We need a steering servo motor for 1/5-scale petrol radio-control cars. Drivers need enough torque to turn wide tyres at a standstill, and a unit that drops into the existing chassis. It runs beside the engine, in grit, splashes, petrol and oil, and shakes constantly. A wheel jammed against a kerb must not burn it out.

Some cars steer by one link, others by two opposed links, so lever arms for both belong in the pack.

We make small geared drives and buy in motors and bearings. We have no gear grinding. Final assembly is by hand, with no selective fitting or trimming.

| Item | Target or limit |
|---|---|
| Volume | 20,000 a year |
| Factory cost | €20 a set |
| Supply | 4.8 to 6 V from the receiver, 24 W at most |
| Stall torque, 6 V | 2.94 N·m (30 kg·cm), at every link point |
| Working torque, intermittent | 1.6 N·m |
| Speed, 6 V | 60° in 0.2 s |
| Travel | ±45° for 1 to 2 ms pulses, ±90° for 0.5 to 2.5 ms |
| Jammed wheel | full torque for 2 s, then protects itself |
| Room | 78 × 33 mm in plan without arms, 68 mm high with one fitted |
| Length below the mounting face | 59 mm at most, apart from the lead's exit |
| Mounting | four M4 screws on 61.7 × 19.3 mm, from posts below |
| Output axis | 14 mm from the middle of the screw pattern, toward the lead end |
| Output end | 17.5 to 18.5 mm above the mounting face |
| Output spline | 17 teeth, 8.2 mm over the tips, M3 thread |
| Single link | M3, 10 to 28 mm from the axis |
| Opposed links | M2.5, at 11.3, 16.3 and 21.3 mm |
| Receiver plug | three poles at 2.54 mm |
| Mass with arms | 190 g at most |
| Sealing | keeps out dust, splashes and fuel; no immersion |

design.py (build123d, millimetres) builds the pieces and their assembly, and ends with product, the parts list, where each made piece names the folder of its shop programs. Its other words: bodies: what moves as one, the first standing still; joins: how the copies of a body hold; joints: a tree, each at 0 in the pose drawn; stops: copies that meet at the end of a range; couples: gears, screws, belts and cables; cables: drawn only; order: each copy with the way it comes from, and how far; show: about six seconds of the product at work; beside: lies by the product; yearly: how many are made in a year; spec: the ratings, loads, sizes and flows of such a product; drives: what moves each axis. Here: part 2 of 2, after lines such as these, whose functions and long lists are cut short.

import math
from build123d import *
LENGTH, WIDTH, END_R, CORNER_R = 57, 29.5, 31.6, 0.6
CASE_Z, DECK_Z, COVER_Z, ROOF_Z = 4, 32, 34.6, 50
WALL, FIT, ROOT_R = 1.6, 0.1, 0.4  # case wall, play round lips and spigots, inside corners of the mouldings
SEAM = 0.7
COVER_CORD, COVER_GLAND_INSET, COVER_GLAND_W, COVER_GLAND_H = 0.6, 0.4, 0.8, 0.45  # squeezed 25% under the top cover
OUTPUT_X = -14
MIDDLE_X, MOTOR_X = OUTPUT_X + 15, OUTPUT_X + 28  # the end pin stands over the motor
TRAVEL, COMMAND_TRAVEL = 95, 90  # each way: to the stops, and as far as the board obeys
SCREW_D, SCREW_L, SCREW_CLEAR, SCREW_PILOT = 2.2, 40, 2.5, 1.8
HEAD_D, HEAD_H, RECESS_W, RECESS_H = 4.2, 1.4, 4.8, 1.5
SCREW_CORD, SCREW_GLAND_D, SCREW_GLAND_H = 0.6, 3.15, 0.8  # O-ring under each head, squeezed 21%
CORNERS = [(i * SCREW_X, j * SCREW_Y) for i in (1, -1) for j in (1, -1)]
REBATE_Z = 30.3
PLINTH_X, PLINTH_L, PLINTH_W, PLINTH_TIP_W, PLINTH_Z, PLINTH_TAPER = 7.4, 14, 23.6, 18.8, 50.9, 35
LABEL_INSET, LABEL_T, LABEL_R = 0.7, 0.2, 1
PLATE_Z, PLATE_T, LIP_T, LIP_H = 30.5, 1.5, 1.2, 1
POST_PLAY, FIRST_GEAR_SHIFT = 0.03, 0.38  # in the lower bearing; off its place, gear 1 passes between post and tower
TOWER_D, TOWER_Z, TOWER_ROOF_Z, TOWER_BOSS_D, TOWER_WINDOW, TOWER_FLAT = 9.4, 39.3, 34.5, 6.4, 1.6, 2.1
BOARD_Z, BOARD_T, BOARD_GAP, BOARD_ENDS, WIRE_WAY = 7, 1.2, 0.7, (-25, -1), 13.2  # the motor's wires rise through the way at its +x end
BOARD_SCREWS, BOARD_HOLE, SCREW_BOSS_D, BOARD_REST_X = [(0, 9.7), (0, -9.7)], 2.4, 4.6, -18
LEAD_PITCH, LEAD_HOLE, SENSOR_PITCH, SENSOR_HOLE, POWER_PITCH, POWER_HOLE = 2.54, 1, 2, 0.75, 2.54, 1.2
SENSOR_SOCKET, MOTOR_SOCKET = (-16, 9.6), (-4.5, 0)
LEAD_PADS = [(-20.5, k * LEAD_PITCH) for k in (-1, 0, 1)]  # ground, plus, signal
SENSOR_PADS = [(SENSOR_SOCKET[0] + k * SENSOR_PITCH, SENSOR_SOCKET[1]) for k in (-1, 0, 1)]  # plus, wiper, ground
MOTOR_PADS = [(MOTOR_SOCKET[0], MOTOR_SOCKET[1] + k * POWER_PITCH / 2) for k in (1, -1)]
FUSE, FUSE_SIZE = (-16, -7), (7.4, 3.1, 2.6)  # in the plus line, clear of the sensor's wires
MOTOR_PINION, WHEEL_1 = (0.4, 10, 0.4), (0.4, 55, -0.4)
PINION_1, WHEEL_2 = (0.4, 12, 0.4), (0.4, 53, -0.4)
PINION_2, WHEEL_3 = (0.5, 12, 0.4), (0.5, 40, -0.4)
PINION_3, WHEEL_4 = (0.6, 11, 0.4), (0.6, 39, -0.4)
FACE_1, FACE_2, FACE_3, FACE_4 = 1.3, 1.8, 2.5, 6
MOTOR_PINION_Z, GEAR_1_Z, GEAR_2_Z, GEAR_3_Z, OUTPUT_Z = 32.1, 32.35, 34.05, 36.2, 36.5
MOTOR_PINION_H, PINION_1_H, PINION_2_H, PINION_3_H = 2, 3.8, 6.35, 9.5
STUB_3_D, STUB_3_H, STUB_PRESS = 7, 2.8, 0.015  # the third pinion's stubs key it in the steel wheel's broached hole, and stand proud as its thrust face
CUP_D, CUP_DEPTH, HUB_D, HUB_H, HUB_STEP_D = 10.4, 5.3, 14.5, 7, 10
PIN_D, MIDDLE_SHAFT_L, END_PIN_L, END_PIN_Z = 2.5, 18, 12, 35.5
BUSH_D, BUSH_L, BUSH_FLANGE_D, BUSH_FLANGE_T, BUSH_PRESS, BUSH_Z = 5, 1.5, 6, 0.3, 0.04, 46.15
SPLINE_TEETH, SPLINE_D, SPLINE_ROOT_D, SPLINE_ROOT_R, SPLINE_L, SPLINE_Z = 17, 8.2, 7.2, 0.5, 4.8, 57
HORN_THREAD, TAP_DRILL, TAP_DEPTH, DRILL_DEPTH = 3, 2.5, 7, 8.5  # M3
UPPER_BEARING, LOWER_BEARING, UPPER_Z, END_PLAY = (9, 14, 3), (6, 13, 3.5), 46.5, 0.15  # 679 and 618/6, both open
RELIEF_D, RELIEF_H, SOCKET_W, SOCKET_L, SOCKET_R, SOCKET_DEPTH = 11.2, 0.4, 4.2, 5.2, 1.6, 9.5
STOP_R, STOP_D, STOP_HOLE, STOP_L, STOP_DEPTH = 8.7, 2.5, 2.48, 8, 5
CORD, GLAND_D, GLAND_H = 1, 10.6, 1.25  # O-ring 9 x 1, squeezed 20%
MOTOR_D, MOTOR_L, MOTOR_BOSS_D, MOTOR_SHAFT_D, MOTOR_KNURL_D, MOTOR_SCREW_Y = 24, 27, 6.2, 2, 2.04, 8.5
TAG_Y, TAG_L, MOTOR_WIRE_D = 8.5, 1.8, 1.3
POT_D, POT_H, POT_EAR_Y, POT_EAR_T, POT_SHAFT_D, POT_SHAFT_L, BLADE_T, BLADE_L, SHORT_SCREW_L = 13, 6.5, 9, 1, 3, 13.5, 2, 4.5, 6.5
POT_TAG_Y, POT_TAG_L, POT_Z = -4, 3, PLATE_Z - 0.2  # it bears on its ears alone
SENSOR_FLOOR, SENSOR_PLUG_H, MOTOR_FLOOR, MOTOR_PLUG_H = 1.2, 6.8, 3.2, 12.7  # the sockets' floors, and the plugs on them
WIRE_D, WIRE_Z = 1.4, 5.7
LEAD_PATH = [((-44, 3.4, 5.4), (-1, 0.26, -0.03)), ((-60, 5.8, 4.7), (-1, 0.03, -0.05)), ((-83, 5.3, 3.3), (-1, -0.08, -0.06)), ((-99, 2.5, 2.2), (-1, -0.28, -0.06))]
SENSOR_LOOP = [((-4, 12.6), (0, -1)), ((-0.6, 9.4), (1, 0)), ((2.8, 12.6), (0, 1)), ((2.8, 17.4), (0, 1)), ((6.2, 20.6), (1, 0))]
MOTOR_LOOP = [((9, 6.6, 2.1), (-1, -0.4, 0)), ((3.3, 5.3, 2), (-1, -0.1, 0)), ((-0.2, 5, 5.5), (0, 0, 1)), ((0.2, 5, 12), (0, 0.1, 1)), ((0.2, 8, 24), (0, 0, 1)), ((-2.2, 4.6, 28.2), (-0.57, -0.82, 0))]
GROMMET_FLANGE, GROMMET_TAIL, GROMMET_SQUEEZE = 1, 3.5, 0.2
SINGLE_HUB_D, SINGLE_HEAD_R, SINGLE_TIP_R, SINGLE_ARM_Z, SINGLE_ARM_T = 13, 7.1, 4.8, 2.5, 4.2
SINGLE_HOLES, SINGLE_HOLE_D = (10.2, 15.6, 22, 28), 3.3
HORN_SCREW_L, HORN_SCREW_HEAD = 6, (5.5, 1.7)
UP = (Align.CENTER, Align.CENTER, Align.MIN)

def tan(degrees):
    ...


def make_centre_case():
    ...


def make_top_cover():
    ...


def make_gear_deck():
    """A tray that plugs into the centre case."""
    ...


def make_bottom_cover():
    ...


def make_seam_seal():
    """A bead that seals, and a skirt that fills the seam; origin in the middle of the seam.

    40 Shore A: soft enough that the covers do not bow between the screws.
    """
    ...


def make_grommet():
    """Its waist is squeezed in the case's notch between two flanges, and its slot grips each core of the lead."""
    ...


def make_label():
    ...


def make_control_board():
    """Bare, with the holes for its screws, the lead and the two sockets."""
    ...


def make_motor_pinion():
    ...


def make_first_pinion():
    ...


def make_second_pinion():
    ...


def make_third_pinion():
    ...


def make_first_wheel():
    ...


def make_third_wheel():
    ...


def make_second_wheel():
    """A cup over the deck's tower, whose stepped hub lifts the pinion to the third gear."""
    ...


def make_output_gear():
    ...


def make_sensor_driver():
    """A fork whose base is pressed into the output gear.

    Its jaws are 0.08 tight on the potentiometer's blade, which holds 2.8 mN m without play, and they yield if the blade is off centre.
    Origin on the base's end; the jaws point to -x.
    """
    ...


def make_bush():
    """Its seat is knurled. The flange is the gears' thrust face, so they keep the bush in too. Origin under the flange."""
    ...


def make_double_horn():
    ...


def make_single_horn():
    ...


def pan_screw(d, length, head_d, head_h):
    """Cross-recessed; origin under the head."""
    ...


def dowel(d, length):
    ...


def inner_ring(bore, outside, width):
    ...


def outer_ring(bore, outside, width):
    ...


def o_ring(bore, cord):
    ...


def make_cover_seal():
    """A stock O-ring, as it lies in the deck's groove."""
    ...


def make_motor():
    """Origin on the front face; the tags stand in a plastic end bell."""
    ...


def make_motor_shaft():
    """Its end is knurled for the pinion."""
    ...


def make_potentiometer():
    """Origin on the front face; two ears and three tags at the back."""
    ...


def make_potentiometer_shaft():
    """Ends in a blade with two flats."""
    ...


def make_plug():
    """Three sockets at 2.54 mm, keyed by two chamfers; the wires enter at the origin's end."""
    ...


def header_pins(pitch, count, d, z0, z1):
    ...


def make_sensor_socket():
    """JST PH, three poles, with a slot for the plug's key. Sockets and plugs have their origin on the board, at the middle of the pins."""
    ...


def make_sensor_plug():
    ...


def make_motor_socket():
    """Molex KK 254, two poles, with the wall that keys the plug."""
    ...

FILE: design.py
def make_motor_plug():
    with BuildPart() as plug:
        with Locations((0, 0, MOTOR_FLOOR)):
            Box(5.6, 4.85, MOTOR_PLUG_H, align=UP)
        with Locations((0, -2.5)):
            Box(POWER_PITCH + 2 * FIT, 1, 12, align=UP, mode=Mode.SUBTRACT)
        add(header_pins(POWER_PITCH, 2, 0.87, 0, 11), mode=Mode.SUBTRACT)
    return plug.part


def make_fuse():
    """Surface-mounted; origin on the board."""
    with BuildPart() as fuse:
        Box(*FUSE_SIZE, align=UP)
    return fuse.part


BOARD_TOP = BOARD_Z + BOARD_T
SENSOR_SOCKET_PLACE, MOTOR_SOCKET_PLACE = Pos(*SENSOR_SOCKET, BOARD_TOP), Pos(*MOTOR_SOCKET, BOARD_TOP) * Rot(Z=-90)

DOUBLE_PLACE = Location((29.4, -35.3, 0), (0, 0, -1.4))
SINGLE_LEAN = math.degrees(math.atan(SINGLE_ARM_Z / (SINGLE_HOLES[-1] + SINGLE_TIP_R - SINGLE_HUB_D / 2)))
SINGLE_PLACE = Pos(-33.9, -33.65, SINGLE_HUB_D / 2 * tan(SINGLE_LEAN)) * Rot(Y=SINGLE_LEAN)
SCREW_LEAN = math.degrees(math.atan((HORN_SCREW_HEAD[0] - HORN_THREAD) / 2 / (HORN_SCREW_L - HORN_THREAD / 8)))
SCREW_PLACE = Pos(3.9, -47.85, HORN_SCREW_HEAD[0] / 2 * math.cos(math.radians(SCREW_LEAN))) * Rot(Y=SCREW_LEAN - 90)
PLUG_PLACE = Location((-116, -4, 0), (0, 0, 30))

if __name__ == "__main__":
    seal, bush, screw_ring = make_seam_seal(), make_bush(), o_ring(SCREW_D, SCREW_CORD)
    case_screw = pan_screw(SCREW_D, SCREW_L, HEAD_D, HEAD_H)
    motor_screw, short_screw = pan_screw(2, 4, 4, 1.6), pan_screw(SCREW_D, SHORT_SCREW_L, HEAD_D, 1.8)
    assembly = Compound(children=[
        Location() * make_centre_case(),  # Centre case-1
        Location() * make_top_cover(),  # Top cover-1
        Location() * make_gear_deck(),  # Gear deck-1
        Location() * make_bottom_cover(),  # Bottom cover-1
        Pos(Z=DECK_Z + SEAM / 2) * seal,  # Seam seal-1
        Location((0, 0, CASE_Z - SEAM / 2), (180, 0, 0)) * seal,  # Seam seal-2
        Pos(Z=COVER_Z - COVER_GLAND_H / 2) * make_cover_seal(),  # Cover seal-1
        Location() * make_grommet(),  # Grommet-1
        Pos(PLINTH_X, 0, PLINTH_Z - LABEL_T) * make_label(),  # Label-1
        *[Location((x, y, RECESS_H), (180, 0, 0)) * case_screw for x, y in CORNERS],  # Case screw
        *[Pos(x, y, RECESS_H + SCREW_GLAND_H / 2) * screw_ring for x, y in CORNERS],  # Screw O-ring
        Pos(Z=BOARD_Z) * make_control_board(),  # Control board-1
        *[Pos(x, y, BOARD_TOP) * short_screw for x, y in BOARD_SCREWS],  # Board screw
        SENSOR_SOCKET_PLACE * make_sensor_socket(),  # Sensor socket-1
        SENSOR_SOCKET_PLACE * make_sensor_plug(),  # Sensor plug-1
        MOTOR_SOCKET_PLACE * make_motor_socket(),  # Motor socket-1
        MOTOR_SOCKET_PLACE * make_motor_plug(),  # Motor plug-1
        Pos(*FUSE, BOARD_TOP) * make_fuse(),  # Fuse-1
        Pos(MOTOR_X, 0, PLATE_Z) * make_motor(),  # Motor-1
        Pos(MOTOR_X, 0, PLATE_Z) * make_motor_shaft(),  # Motor shaft-1
        *[Pos(MOTOR_X, y, PLATE_Z + PLATE_T) * motor_screw for y in (MOTOR_SCREW_Y, -MOTOR_SCREW_Y)],  # Motor screw
        Pos(OUTPUT_X, 0, POT_Z) * make_potentiometer(),  # Potentiometer-1
        Pos(OUTPUT_X, 0, POT_Z) * make_potentiometer_shaft(),  # Potentiometer shaft-1
        *[Location((OUTPUT_X, y, POT_Z - POT_H), (180, 0, 0)) * short_screw for y in (POT_EAR_Y, -POT_EAR_Y)],  # Sensor screw
        Pos(MIDDLE_X, 0, PLATE_Z + PLATE_T) * bush,  # Bush-1
        *[Location((x, 0, BUSH_Z), (180, 0, 0)) * bush for x in (MIDDLE_X, MOTOR_X)],  # Bush
        Pos(MIDDLE_X, 0, REBATE_Z) * dowel(PIN_D, MIDDLE_SHAFT_L),  # Middle shaft-1
        Pos(MOTOR_X, 0, END_PIN_Z) * dowel(PIN_D, END_PIN_L),  # End pin-1
        Pos(MOTOR_X, 0, MOTOR_PINION_Z) * make_motor_pinion(),  # Motor pinion-1
        Location((MIDDLE_X, 0, GEAR_1_Z), (0, 0, 180)) * make_first_wheel(),  # First wheel-1
        Location((MIDDLE_X, 0, GEAR_1_Z), (0, 0, 180)) * make_first_pinion(),  # First pinion-1
        Pos(MOTOR_X, 0, GEAR_2_Z) * make_second_wheel(),  # Second wheel-1
        Location((MOTOR_X, 0, GEAR_2_Z + CUP_DEPTH), (0, 0, 180 / PINION_2[1])) * make_second_pinion(),  # Second pinion-1
        Pos(MIDDLE_X, 0, GEAR_3_Z + PINION_3_H - STUB_3_H) * make_third_wheel(),  # Third wheel-1
        Location((MIDDLE_X, 0, GEAR_3_Z + PINION_3_H), (180, 0, 0)) * make_third_pinion(),  # Third pinion-1
        Pos(OUTPUT_X, 0, OUTPUT_Z) * make_output_gear(),  # Output gear-1
        Location((OUTPUT_X, 0, OUTPUT_Z + SOCKET_DEPTH), (0, -90, 0)) * make_sensor_driver(),  # Sensor driver-1
        Pos(OUTPUT_X - STOP_R, 0, OUTPUT_Z + FACE_4 - STOP_DEPTH) * dowel(STOP_D, STOP_L),  # Stop pin-1
        Pos(OUTPUT_X, 0, UPPER_Z) * inner_ring(*UPPER_BEARING),  # Upper bearing inner-1
        Pos(OUTPUT_X, 0, UPPER_Z) * outer_ring(*UPPER_BEARING),  # Upper bearing outer-1
        Pos(OUTPUT_X, 0, OUTPUT_Z) * inner_ring(*LOWER_BEARING),  # Lower bearing inner-1
        Pos(OUTPUT_X, 0, OUTPUT_Z) * outer_ring(*LOWER_BEARING),  # Lower bearing outer-1
        Pos(OUTPUT_X, 0, UPPER_Z + UPPER_BEARING[2] + GLAND_H - CORD / 2) * o_ring(UPPER_BEARING[0], CORD),  # Shaft O-ring-1
        PLUG_PLACE * make_plug(),  # Plug-1
        SINGLE_PLACE * make_single_horn(),  # Single horn-1
        DOUBLE_PLACE * make_double_horn(),  # Double horn-1
        SCREW_PLACE * pan_screw(HORN_THREAD, HORN_SCREW_L, *HORN_SCREW_HEAD),  # Horn screw-1
    ])


PINIONS_AND_WHEELS = [
    ("gear 3", "output", PINION_3, WHEEL_4, "Third pinion-1", "Output gear-1"),
    ("gear 2", "gear 3", PINION_2, WHEEL_3, "Second pinion-1", "Third wheel-1"),
    ("gear 1", "gear 2", PINION_1, WHEEL_2, "First pinion-1", "Second wheel-1"),
    ("motor", "gear 1", MOTOR_PINION, WHEEL_1, "Motor pinion-1", "First wheel-1"),
]
NYLON = {"material": "PA6-GF30", "finish": "black plastic"}
BRASS = {"material": "brass C360", "finish": "brass"}
GEAR_STEEL = {"material": "alloy steel 42CrMo4", "finish": "blackened steel"}
CASE_STEEL = {"material": "case-hardening steel 16MnCr5", "finish": "blackened steel"}
RUBBER = {"material": "rubber NBR", "finish": "black rubber"}
CONNECTOR = {"material": "PA6", "finish": "white plastic"}
MOTOR = "brushed DC motor 24 x 27, 6 V, 14400 rpm, 15 mNm and 4 A at stall, knurled shaft, two 22 AWG leads"
SENSOR = "servo potentiometer 5 kOhm linear, 220 deg, 13 mm, three leads"
UPPER, LOWER = "ball bearing 679 open, 9 x 14 x 3", "ball bearing 618/6 open, 6 x 13 x 3.5"
ABOVE, BELOW = [0, 0, 1], [0, 0, -1]
CASE_SCREWS, SCREW_RINGS = ([f"{name}-{k}" for k in (1, 2, 3, 4)] for name in ("Case screw", "Screw O-ring"))


def hard_pin(d, length):
    return {"bought": f"hardened and ground dowel pin ISO 8734, {d} x {length}", "material": "bearing steel 100Cr6", "finish": "steel",
            "grams": round(7.85e-3 * math.pi * d**2 / 4 * length, 1)}


def on_plug(x, y, z):
    return list((PLUG_PLACE * Pos(x, y, z)).position)


def lead_wire(k, finish):
    """One core of the flat lead, from its pad through the grommet to the plug."""
    side, pad = k - 1, LEAD_PADS[k]
    return {"d": WIRE_D, "finish": finish, "through": [
        ["case", [*pad, BOARD_Z], [-0.6, 0, -0.8]],
        ["case", [-LENGTH / 2 + WALL + GROMMET_FLANGE, side * WIRE_D, WIRE_Z], [-1, 0, 0]],
        ["case", [-LENGTH / 2 - GROMMET_TAIL - GROMMET_FLANGE, side * WIRE_D, WIRE_Z], [-1, 0, 0]],
        *[["case", [x, y + side * WIRE_D, z], list(way)] for (x, y, z), way in LEAD_PATH],
        ["case", on_plug(0, side * LEAD_PITCH, 1.3), list(Vector(on_plug(-1, 0, 0)) - PLUG_PLACE.position)],
    ]}


def sensor_wire(k, finish):
    """From a tag of the potentiometer to its plug."""
    x, plug = OUTPUT_X + (k - 1) * SENSOR_PITCH, SENSOR_PADS[k]
    step = (plug[0] - x) / len(SENSOR_LOOP)
    return {"d": 0.9, "finish": finish, "through": [
        ["case", [x, POT_TAG_Y, POT_Z - POT_H - POT_TAG_L], BELOW],
        *[["case", [x + n * step, *at], [0, *way]] for n, (at, way) in enumerate(SENSOR_LOOP, 1)],
        ["case", [*plug, BOARD_TOP + SENSOR_FLOOR + SENSOR_PLUG_H], BELOW],
    ]}


def motor_wire(k, finish):
    """From a tag of the motor, under the seat's wall and up past the board, to its plug."""
    side = 1 - 2 * k
    start = ((MOTOR_X, TAG_Y, PLATE_Z - MOTOR_L - TAG_L + MOTOR_WIRE_D / 2), (-1, -0.3, 0))
    return {"d": MOTOR_WIRE_D, "finish": finish, "through": [
        *[["case", [x, side * y, z], [u, side * v, w]] for (x, y, z), (u, v, w) in (start, *MOTOR_LOOP)],
        ["case", [*MOTOR_PADS[k], BOARD_TOP + MOTOR_FLOOR + MOTOR_PLUG_H], BELOW],
    ]}


product = {
    "name": "Steering servo, 30 kg cm",
    "yearly": 20000,
    "pieces": {
        "Centre case": {"folder": "centre_case", "material": "aluminium 6063-T6", "finish": "aluminium"},
        "Top cover": {"folder": "top_cover", **NYLON},
        "Gear deck": {"folder": "gear_deck", **NYLON},
        "Bottom cover": {"folder": "bottom_cover", **NYLON},
        "Single horn": {"folder": "single_horn", **NYLON},
        "Double horn": {"folder": "double_horn", **NYLON},
        "Seam seal": {"folder": "seam_seal", **RUBBER},
        "Grommet": {"folder": "grommet", **RUBBER},
        "Label": {"folder": "label", "material": "PET", "finish": "#1c78d2 plastic"},
        "Control board": {"folder": "control_board", "material": "FR4", "finish": "green plastic"},
        "Output gear": {"folder": "output_gear", **GEAR_STEEL, "finish": "brass"},
        "Sensor driver": {"folder": "sensor_driver", "material": "acetal (POM)", "finish": "white plastic"},
        "Motor pinion": {"folder": "motor_pinion", **BRASS},
        "First wheel": {"folder": "first_wheel", **BRASS},
        "Second wheel": {"folder": "second_wheel", **BRASS},
        "Bush": {"folder": "bush", **BRASS},
        "First pinion": {"folder": "first_pinion", **CASE_STEEL},
        "Second pinion": {"folder": "second_pinion", **CASE_STEEL},
        "Third pinion": {"folder": "third_pinion", **CASE_STEEL},
        "Third wheel": {"folder": "third_wheel", **GEAR_STEEL},
        "Motor": {"bought": MOTOR, "material": "steel", "finish": "zinc steel", "grams": 41.3, "threads": [
            {"male": False, "d": 2, "pitch": 0.4, "from": [0, y, 0], "to": [0, y, -3.5]} for y in (MOTOR_SCREW_Y, -MOTOR_SCREW_Y)]},
        "Motor shaft": {"bought": MOTOR, "material": "steel", "finish": "steel", "grams": 0.7},
        "Potentiometer": {"bought": SENSOR, "material": "PBT-GF30", "finish": "dark grey plastic", "grams": 2},
        "Potentiometer shaft": {"bought": SENSOR, "material": "steel", "finish": "steel", "grams": 0.9},
        "Upper bearing inner": {"bought": UPPER, "material": "bearing steel 100Cr6", "finish": "steel", "grams": 0.5},
        "Upper bearing outer": {"bought": UPPER, "material": "bearing steel 100Cr6", "finish": "steel", "grams": 0.9},
        "Lower bearing inner": {"bought": LOWER, "material": "bearing steel 100Cr6", "finish": "steel", "grams": 0.6},
        "Lower bearing outer": {"bought": LOWER, "material": "bearing steel 100Cr6", "finish": "steel", "grams": 1.3},
        "Middle shaft": hard_pin(PIN_D, MIDDLE_SHAFT_L),
        "End pin": hard_pin(PIN_D, END_PIN_L),
        "Stop pin": hard_pin(STOP_D, STOP_L),
        "Cover seal": {"bought": f"O-ring 48 x {COVER_CORD}, 50 Shore A, laid in its groove", "grams": 0.05, **RUBBER},
        "Shaft O-ring": {"bought": f"ORING {UPPER_BEARING[0]}x{CORD}", **RUBBER},
        "Screw O-ring": {"bought": f"ORING {SCREW_D}x{SCREW_CORD}", **RUBBER},
        "Case screw": {"bought": "thread-forming screw for plastics 2.2 x 40, low pan head, zinc plated", "material": "steel", "finish": "zinc steel", "grams": 1.2,
                       "threads": [{"male": True, "d": SCREW_D, "pitch": -1, "from": [0, 0, 10 - SCREW_L], "to": [0, 0, -SCREW_L]}]},
        "Motor screw": {"bought": "ISO7045 M2x4"},
        "Sensor screw": {"bought": f"TAPPING {SCREW_D}x{SHORT_SCREW_L}"},
        "Board screw": {"bought": f"TAPPING {SCREW_D}x{SHORT_SCREW_L}"},
        "Sensor socket": {"bought": "board socket JST B3B-PH-K, 3 poles, 2 A", **CONNECTOR, "grams": 0.2},
        "Sensor plug": {"bought": "keyed plug JST PHR-3, crimped on the potentiometer's leads, 2 A", **CONNECTOR, "grams": 0.2},
        "Motor socket": {"bought": "board socket Molex KK 254, 2 poles, 4 A", **CONNECTOR, "grams": 0.3},
        "Motor plug": {"bought": "keyed plug Molex KK 254, 2 poles, crimped on the motor's leads, 4 A", **CONNECTOR, "grams": 0.4},
        "Fuse": {"bought": "surface-mount fuse 5 A, fast, opens within 5 s at 10 A, 7.4 x 3.1 x 2.6", "material": "PBT-GF30", "finish": "dark grey plastic", "grams": 0.1},
        "Horn screw": {"bought": "servo horn screw M3 x 6, low pan head, black", "material": "steel", "finish": "blackened steel", "grams": 0.6,
                       "threads": [{"male": True, "d": HORN_THREAD, "pitch": 0.5, "from": [0, 0, 0], "to": [0, 0, -HORN_SCREW_L]}]},
        "Plug": {"bought": "servo plug, JR type, 3 poles at 2.54 mm, crimped, 6 V DC, 3 A (5 A peak)", "material": "PA6", "finish": "black plastic", "grams": 0.6},
    },
    "bodies": {
        "case": ["Centre case-1"],
        "output": ["Output gear-1", "Stop pin-1", "Sensor driver-1", "Upper bearing inner-1", "Lower bearing outer-1", "Potentiometer shaft-1"],
        "gear 3": ["Third wheel-1", "Third pinion-1"],
        "gear 2": ["Second wheel-1", "Second pinion-1"],
        "gear 1": ["First wheel-1", "First pinion-1"],
        "rotor": ["Motor shaft-1", "Motor pinion-1"],
    },
    # The middle shaft, the end pin and the bearings' inner rings are slip fits, shut in at both ends.
    # Presses in nylon hold by a knurl (bushes) or by crush ribs (upper bearing).
    "joins": [
        ["Motor pinion-1", "Motor shaft-1", "press"],
        ["First pinion-1", "First wheel-1", "press"],
        ["Second pinion-1", "Second wheel-1", "press"],
        ["Third pinion-1", "Third wheel-1", "press"],
        ["Stop pin-1", "Output gear-1", "press"],
        ["Sensor driver-1", "Output gear-1", "press"],
        ["Lower bearing outer-1", "Output gear-1", "press"],
        ["Upper bearing outer-1", "Top cover-1", "press"],
        ["Bush-1", "Gear deck-1", "press"],
        ["Bush-2", "Top cover-1", "press"],
        ["Bush-3", "Top cover-1", "press"],
        *[[f"Motor screw-{k}", "Motor-1", "glue"] for k in (1, 2)],  # thread locker
        *[[f"{name} socket-1", "Control board-1", "solder"] for name in ("Sensor", "Motor")],
        ["Fuse-1", "Control board-1", "solder"],
        *[[f"{name} plug-1", f"{name} socket-1", "press"] for name in ("Sensor", "Motor")],
        ["Label-1", "Top cover-1", "glue"],
    ],
    "joints": [
        {"name": "output", "type": "hinge", "on": "case", "moves": "output", "at": [OUTPUT_X, 0, UPPER_Z], "axis": ABOVE, "range": [-TRAVEL, TRAVEL]},
        {"name": "gear 3", "type": "hinge", "on": "case", "moves": "gear 3", "at": [MIDDLE_X, 0, GEAR_3_Z + PINION_3_H / 2], "axis": ABOVE},
        {"name": "gear 2", "type": "hinge", "on": "case", "moves": "gear 2", "at": [MOTOR_X, 0, TOWER_Z + PINION_2_H / 2], "axis": ABOVE},
        {"name": "gear 1", "type": "hinge", "on": "case", "moves": "gear 1", "at": [MIDDLE_X, 0, GEAR_1_Z + PINION_1_H / 2], "axis": ABOVE},
        {"name": "motor", "type": "hinge", "on": "case", "moves": "rotor", "at": [MOTOR_X, 0, PLATE_Z], "axis": ABOVE},
    ],
    "stops": [{"joint": "output", "at": end, "between": ["Stop pin-1", "Top cover-1"]} for end in (-TRAVEL, TRAVEL)],
    "couples": [{"follows": fast, "drive": slow, "ratio": -wheel[1] / pinion[1], "between": copies} for fast, slow, pinion, wheel, *copies in PINIONS_AND_WHEELS],
    # 14400 rpm gives 60 degrees in 0.2 s. Pulses of 0.5 to 2.5 ms give 90 degrees each way; the board learns the stops, and obeys nothing beyond.
    # At stall the last mesh has 250 MPa at the roots and 1240 on the flanks. Full torque is for the horns' holes from 15 mm out.
    # Rated is the working torque of intermittent steering; about half of it can be held without a pause
    "drives": [{"joint": "output", "by": ["Motor-1", "Motor shaft-1"], "rated": 1.6, "peak": 2.94, "speed": 300, "brake": False}],
    # Supply: one rail, 4.8 to 6 V, from the receiver through the plug and the 22 AWG lead to J1, then the 5 A fuse F1; 3.6 A for 2 s at most, 1.3 A for good.
    # Logic: 3.3 V, 5 mA, from the board's regulator U2. Command: the white wire to J1.3.
    # Motor: bridge Q1 to Q4 (35 A; upper 40 V, lower 20 V) over the shunt R1, by two 22 AWG wires and a 4 A plug on J2.
    # Potentiometer: a divider across 3.3 V that the controller U1 reads, by three wires and a plug on J3. There is no brake, fan or stop button.
    "cables": [
        *[lead_wire(k, finish) for k, finish in enumerate(("black plastic", "#f04a1e plastic", "white plastic"))],
        *[sensor_wire(k, finish) for k, finish in enumerate(("red plastic", "white plastic", "black plastic"))],
        *[motor_wire(k, finish) for k, finish in enumerate(("red plastic", "black plastic"))],
    ],
    "order": [
        {"put": ["Centre case-1"]},
        {"group": "drive", "steps": [
            {"put": ["Gear deck-1"]},
            {"put": ["Seam seal-1"], "from": BELOW, "travel": 12},  # stretched over the land, into its groove
            {"put": ["Bush-1"], "from": ABOVE, "travel": 10},
            {"put": ["End pin-1"], "from": ABOVE, "travel": 8},
            {"group": "motor", "steps": [{"put": ["Motor-1", "Motor shaft-1"]}, {"put": ["Motor pinion-1"], "from": ABOVE, "travel": 5}]},
            {"put": ["@motor"], "from": BELOW, "travel": 15},
            {"put": ["Motor screw-1", "Motor screw-2"], "from": ABOVE, "travel": 20},
            {"put": ["Potentiometer-1", "Potentiometer shaft-1"], "from": BELOW, "travel": 25},
            {"put": ["Sensor screw-1", "Sensor screw-2"], "from": BELOW, "travel": 38},
        ]},
        {"put": ["@drive"], "from": ABOVE, "travel": 75},
        {"group": "first gear", "steps": [{"put": ["First wheel-1"]}, {"put": ["First pinion-1"], "from": ABOVE, "travel": 5}]},
        {"put": ["@first gear"], "path": [[-FIRST_GEAR_SHIFT, 0, 0], [0, 0, 110]]},  # down between post and tower, then into mesh
        {"put": ["Middle shaft-1"], "from": ABOVE, "travel": 120},
        {"group": "second gear", "steps": [{"put": ["Second wheel-1"]}, {"put": ["Second pinion-1"], "from": ABOVE, "travel": 6}]},
        {"put": ["@second gear"], "from": ABOVE, "travel": 120},
        {"group": "output gear", "steps": [
            {"put": ["Output gear-1"]},
            {"put": ["Stop pin-1"], "from": ABOVE, "travel": 20},
            {"put": ["Sensor driver-1"], "from": BELOW, "travel": 12},
            {"put": ["Lower bearing inner-1", "Lower bearing outer-1"], "from": BELOW, "travel": 6},
        ]},
        {"put": ["@output gear"], "from": ABOVE, "travel": 135},  # in neutral: the bearing starts on its post, and leads the fork onto the blade
        {"group": "third gear", "steps": [{"put": ["Third pinion-1"]}, {"put": ["Third wheel-1"], "from": ABOVE, "travel": 5}]},
        {"put": ["@third gear"], "from": ABOVE, "travel": 150},  # then all teeth and pins are greased
        {"put": ["Cover seal-1"], "from": ABOVE, "travel": 95},
        {"group": "cover", "steps": [
            {"put": ["Top cover-1"]},
            {"put": ["Bush-2", "Bush-3"], "from": BELOW, "travel": 16},
            {"put": ["Shaft O-ring-1"], "from": BELOW, "travel": 18},
            {"put": ["Upper bearing inner-1", "Upper bearing outer-1"], "from": BELOW, "travel": 22},
        ]},
        {"put": ["@cover"], "from": ABOVE, "travel": 190},
        {"group": "base", "steps": [
            {"put": ["Bottom cover-1"]},
            {"put": ["Seam seal-2"], "from": ABOVE, "travel": 10},
            {"group": "board", "steps": [{"put": ["Control board-1"]}, {"put": ["Sensor socket-1", "Motor socket-1", "Fuse-1"], "from": ABOVE, "travel": 8}]},
            {"put": ["@board", "Grommet-1"], "from": ABOVE, "travel": 20},  # the grommet is on the lead
            {"put": ["Board screw-1", "Board screw-2"], "from": ABOVE, "travel": 25},
            {"put": ["Sensor plug-1", "Motor plug-1"], "from": ABOVE, "travel": 20},  # on their leads, just under the case
        ]},
        {"put": ["@base"], "from": BELOW, "travel": 60},
        {"put": SCREW_RINGS, "from": BELOW, "travel": 68},
        {"put": CASE_SCREWS, "from": BELOW, "travel": 110},
        {"put": ["Label-1"], "from": ABOVE, "travel": 200},
        {"put": ["Plug-1", "Single horn-1", "Double horn-1", "Horn screw-1"], "from": [0, -1, 0], "travel": 40},
    ],
    "show": [
        {"move": {"output": 45}, "seconds": 0.8},
        {"move": {"output": -45}, "seconds": 1.2},
        {"move": {"output": COMMAND_TRAVEL}, "seconds": 1.4},
        {"move": {"output": -COMMAND_TRAVEL}, "seconds": 1.6},
        {"move": {"output": 0}, "seconds": 1},
    ],
    "beside": ["Single horn-1", "Double horn-1", "Horn screw-1"],
    "spec": {
        "grams": 168,
        "volts": 6,
        "watts": 24,
        "work": [{"drive": "motor", "by": "motor", "out": "output", "travel": 2 * TRAVEL, "newtons": 2940, "rated": 15}],
        "loads": [
            {"joint": "output", "newton_metres": 2.94},
            {"on": "Output gear-1", "newtons": 138, "way": [0, 1, 0], "at": [OUTPUT_X, 0, SPLINE_Z]},  # the steering link at stall, in the double horn's outer hole
        ],
        "mates": [["Output gear-1", "M3"]],
    },
}
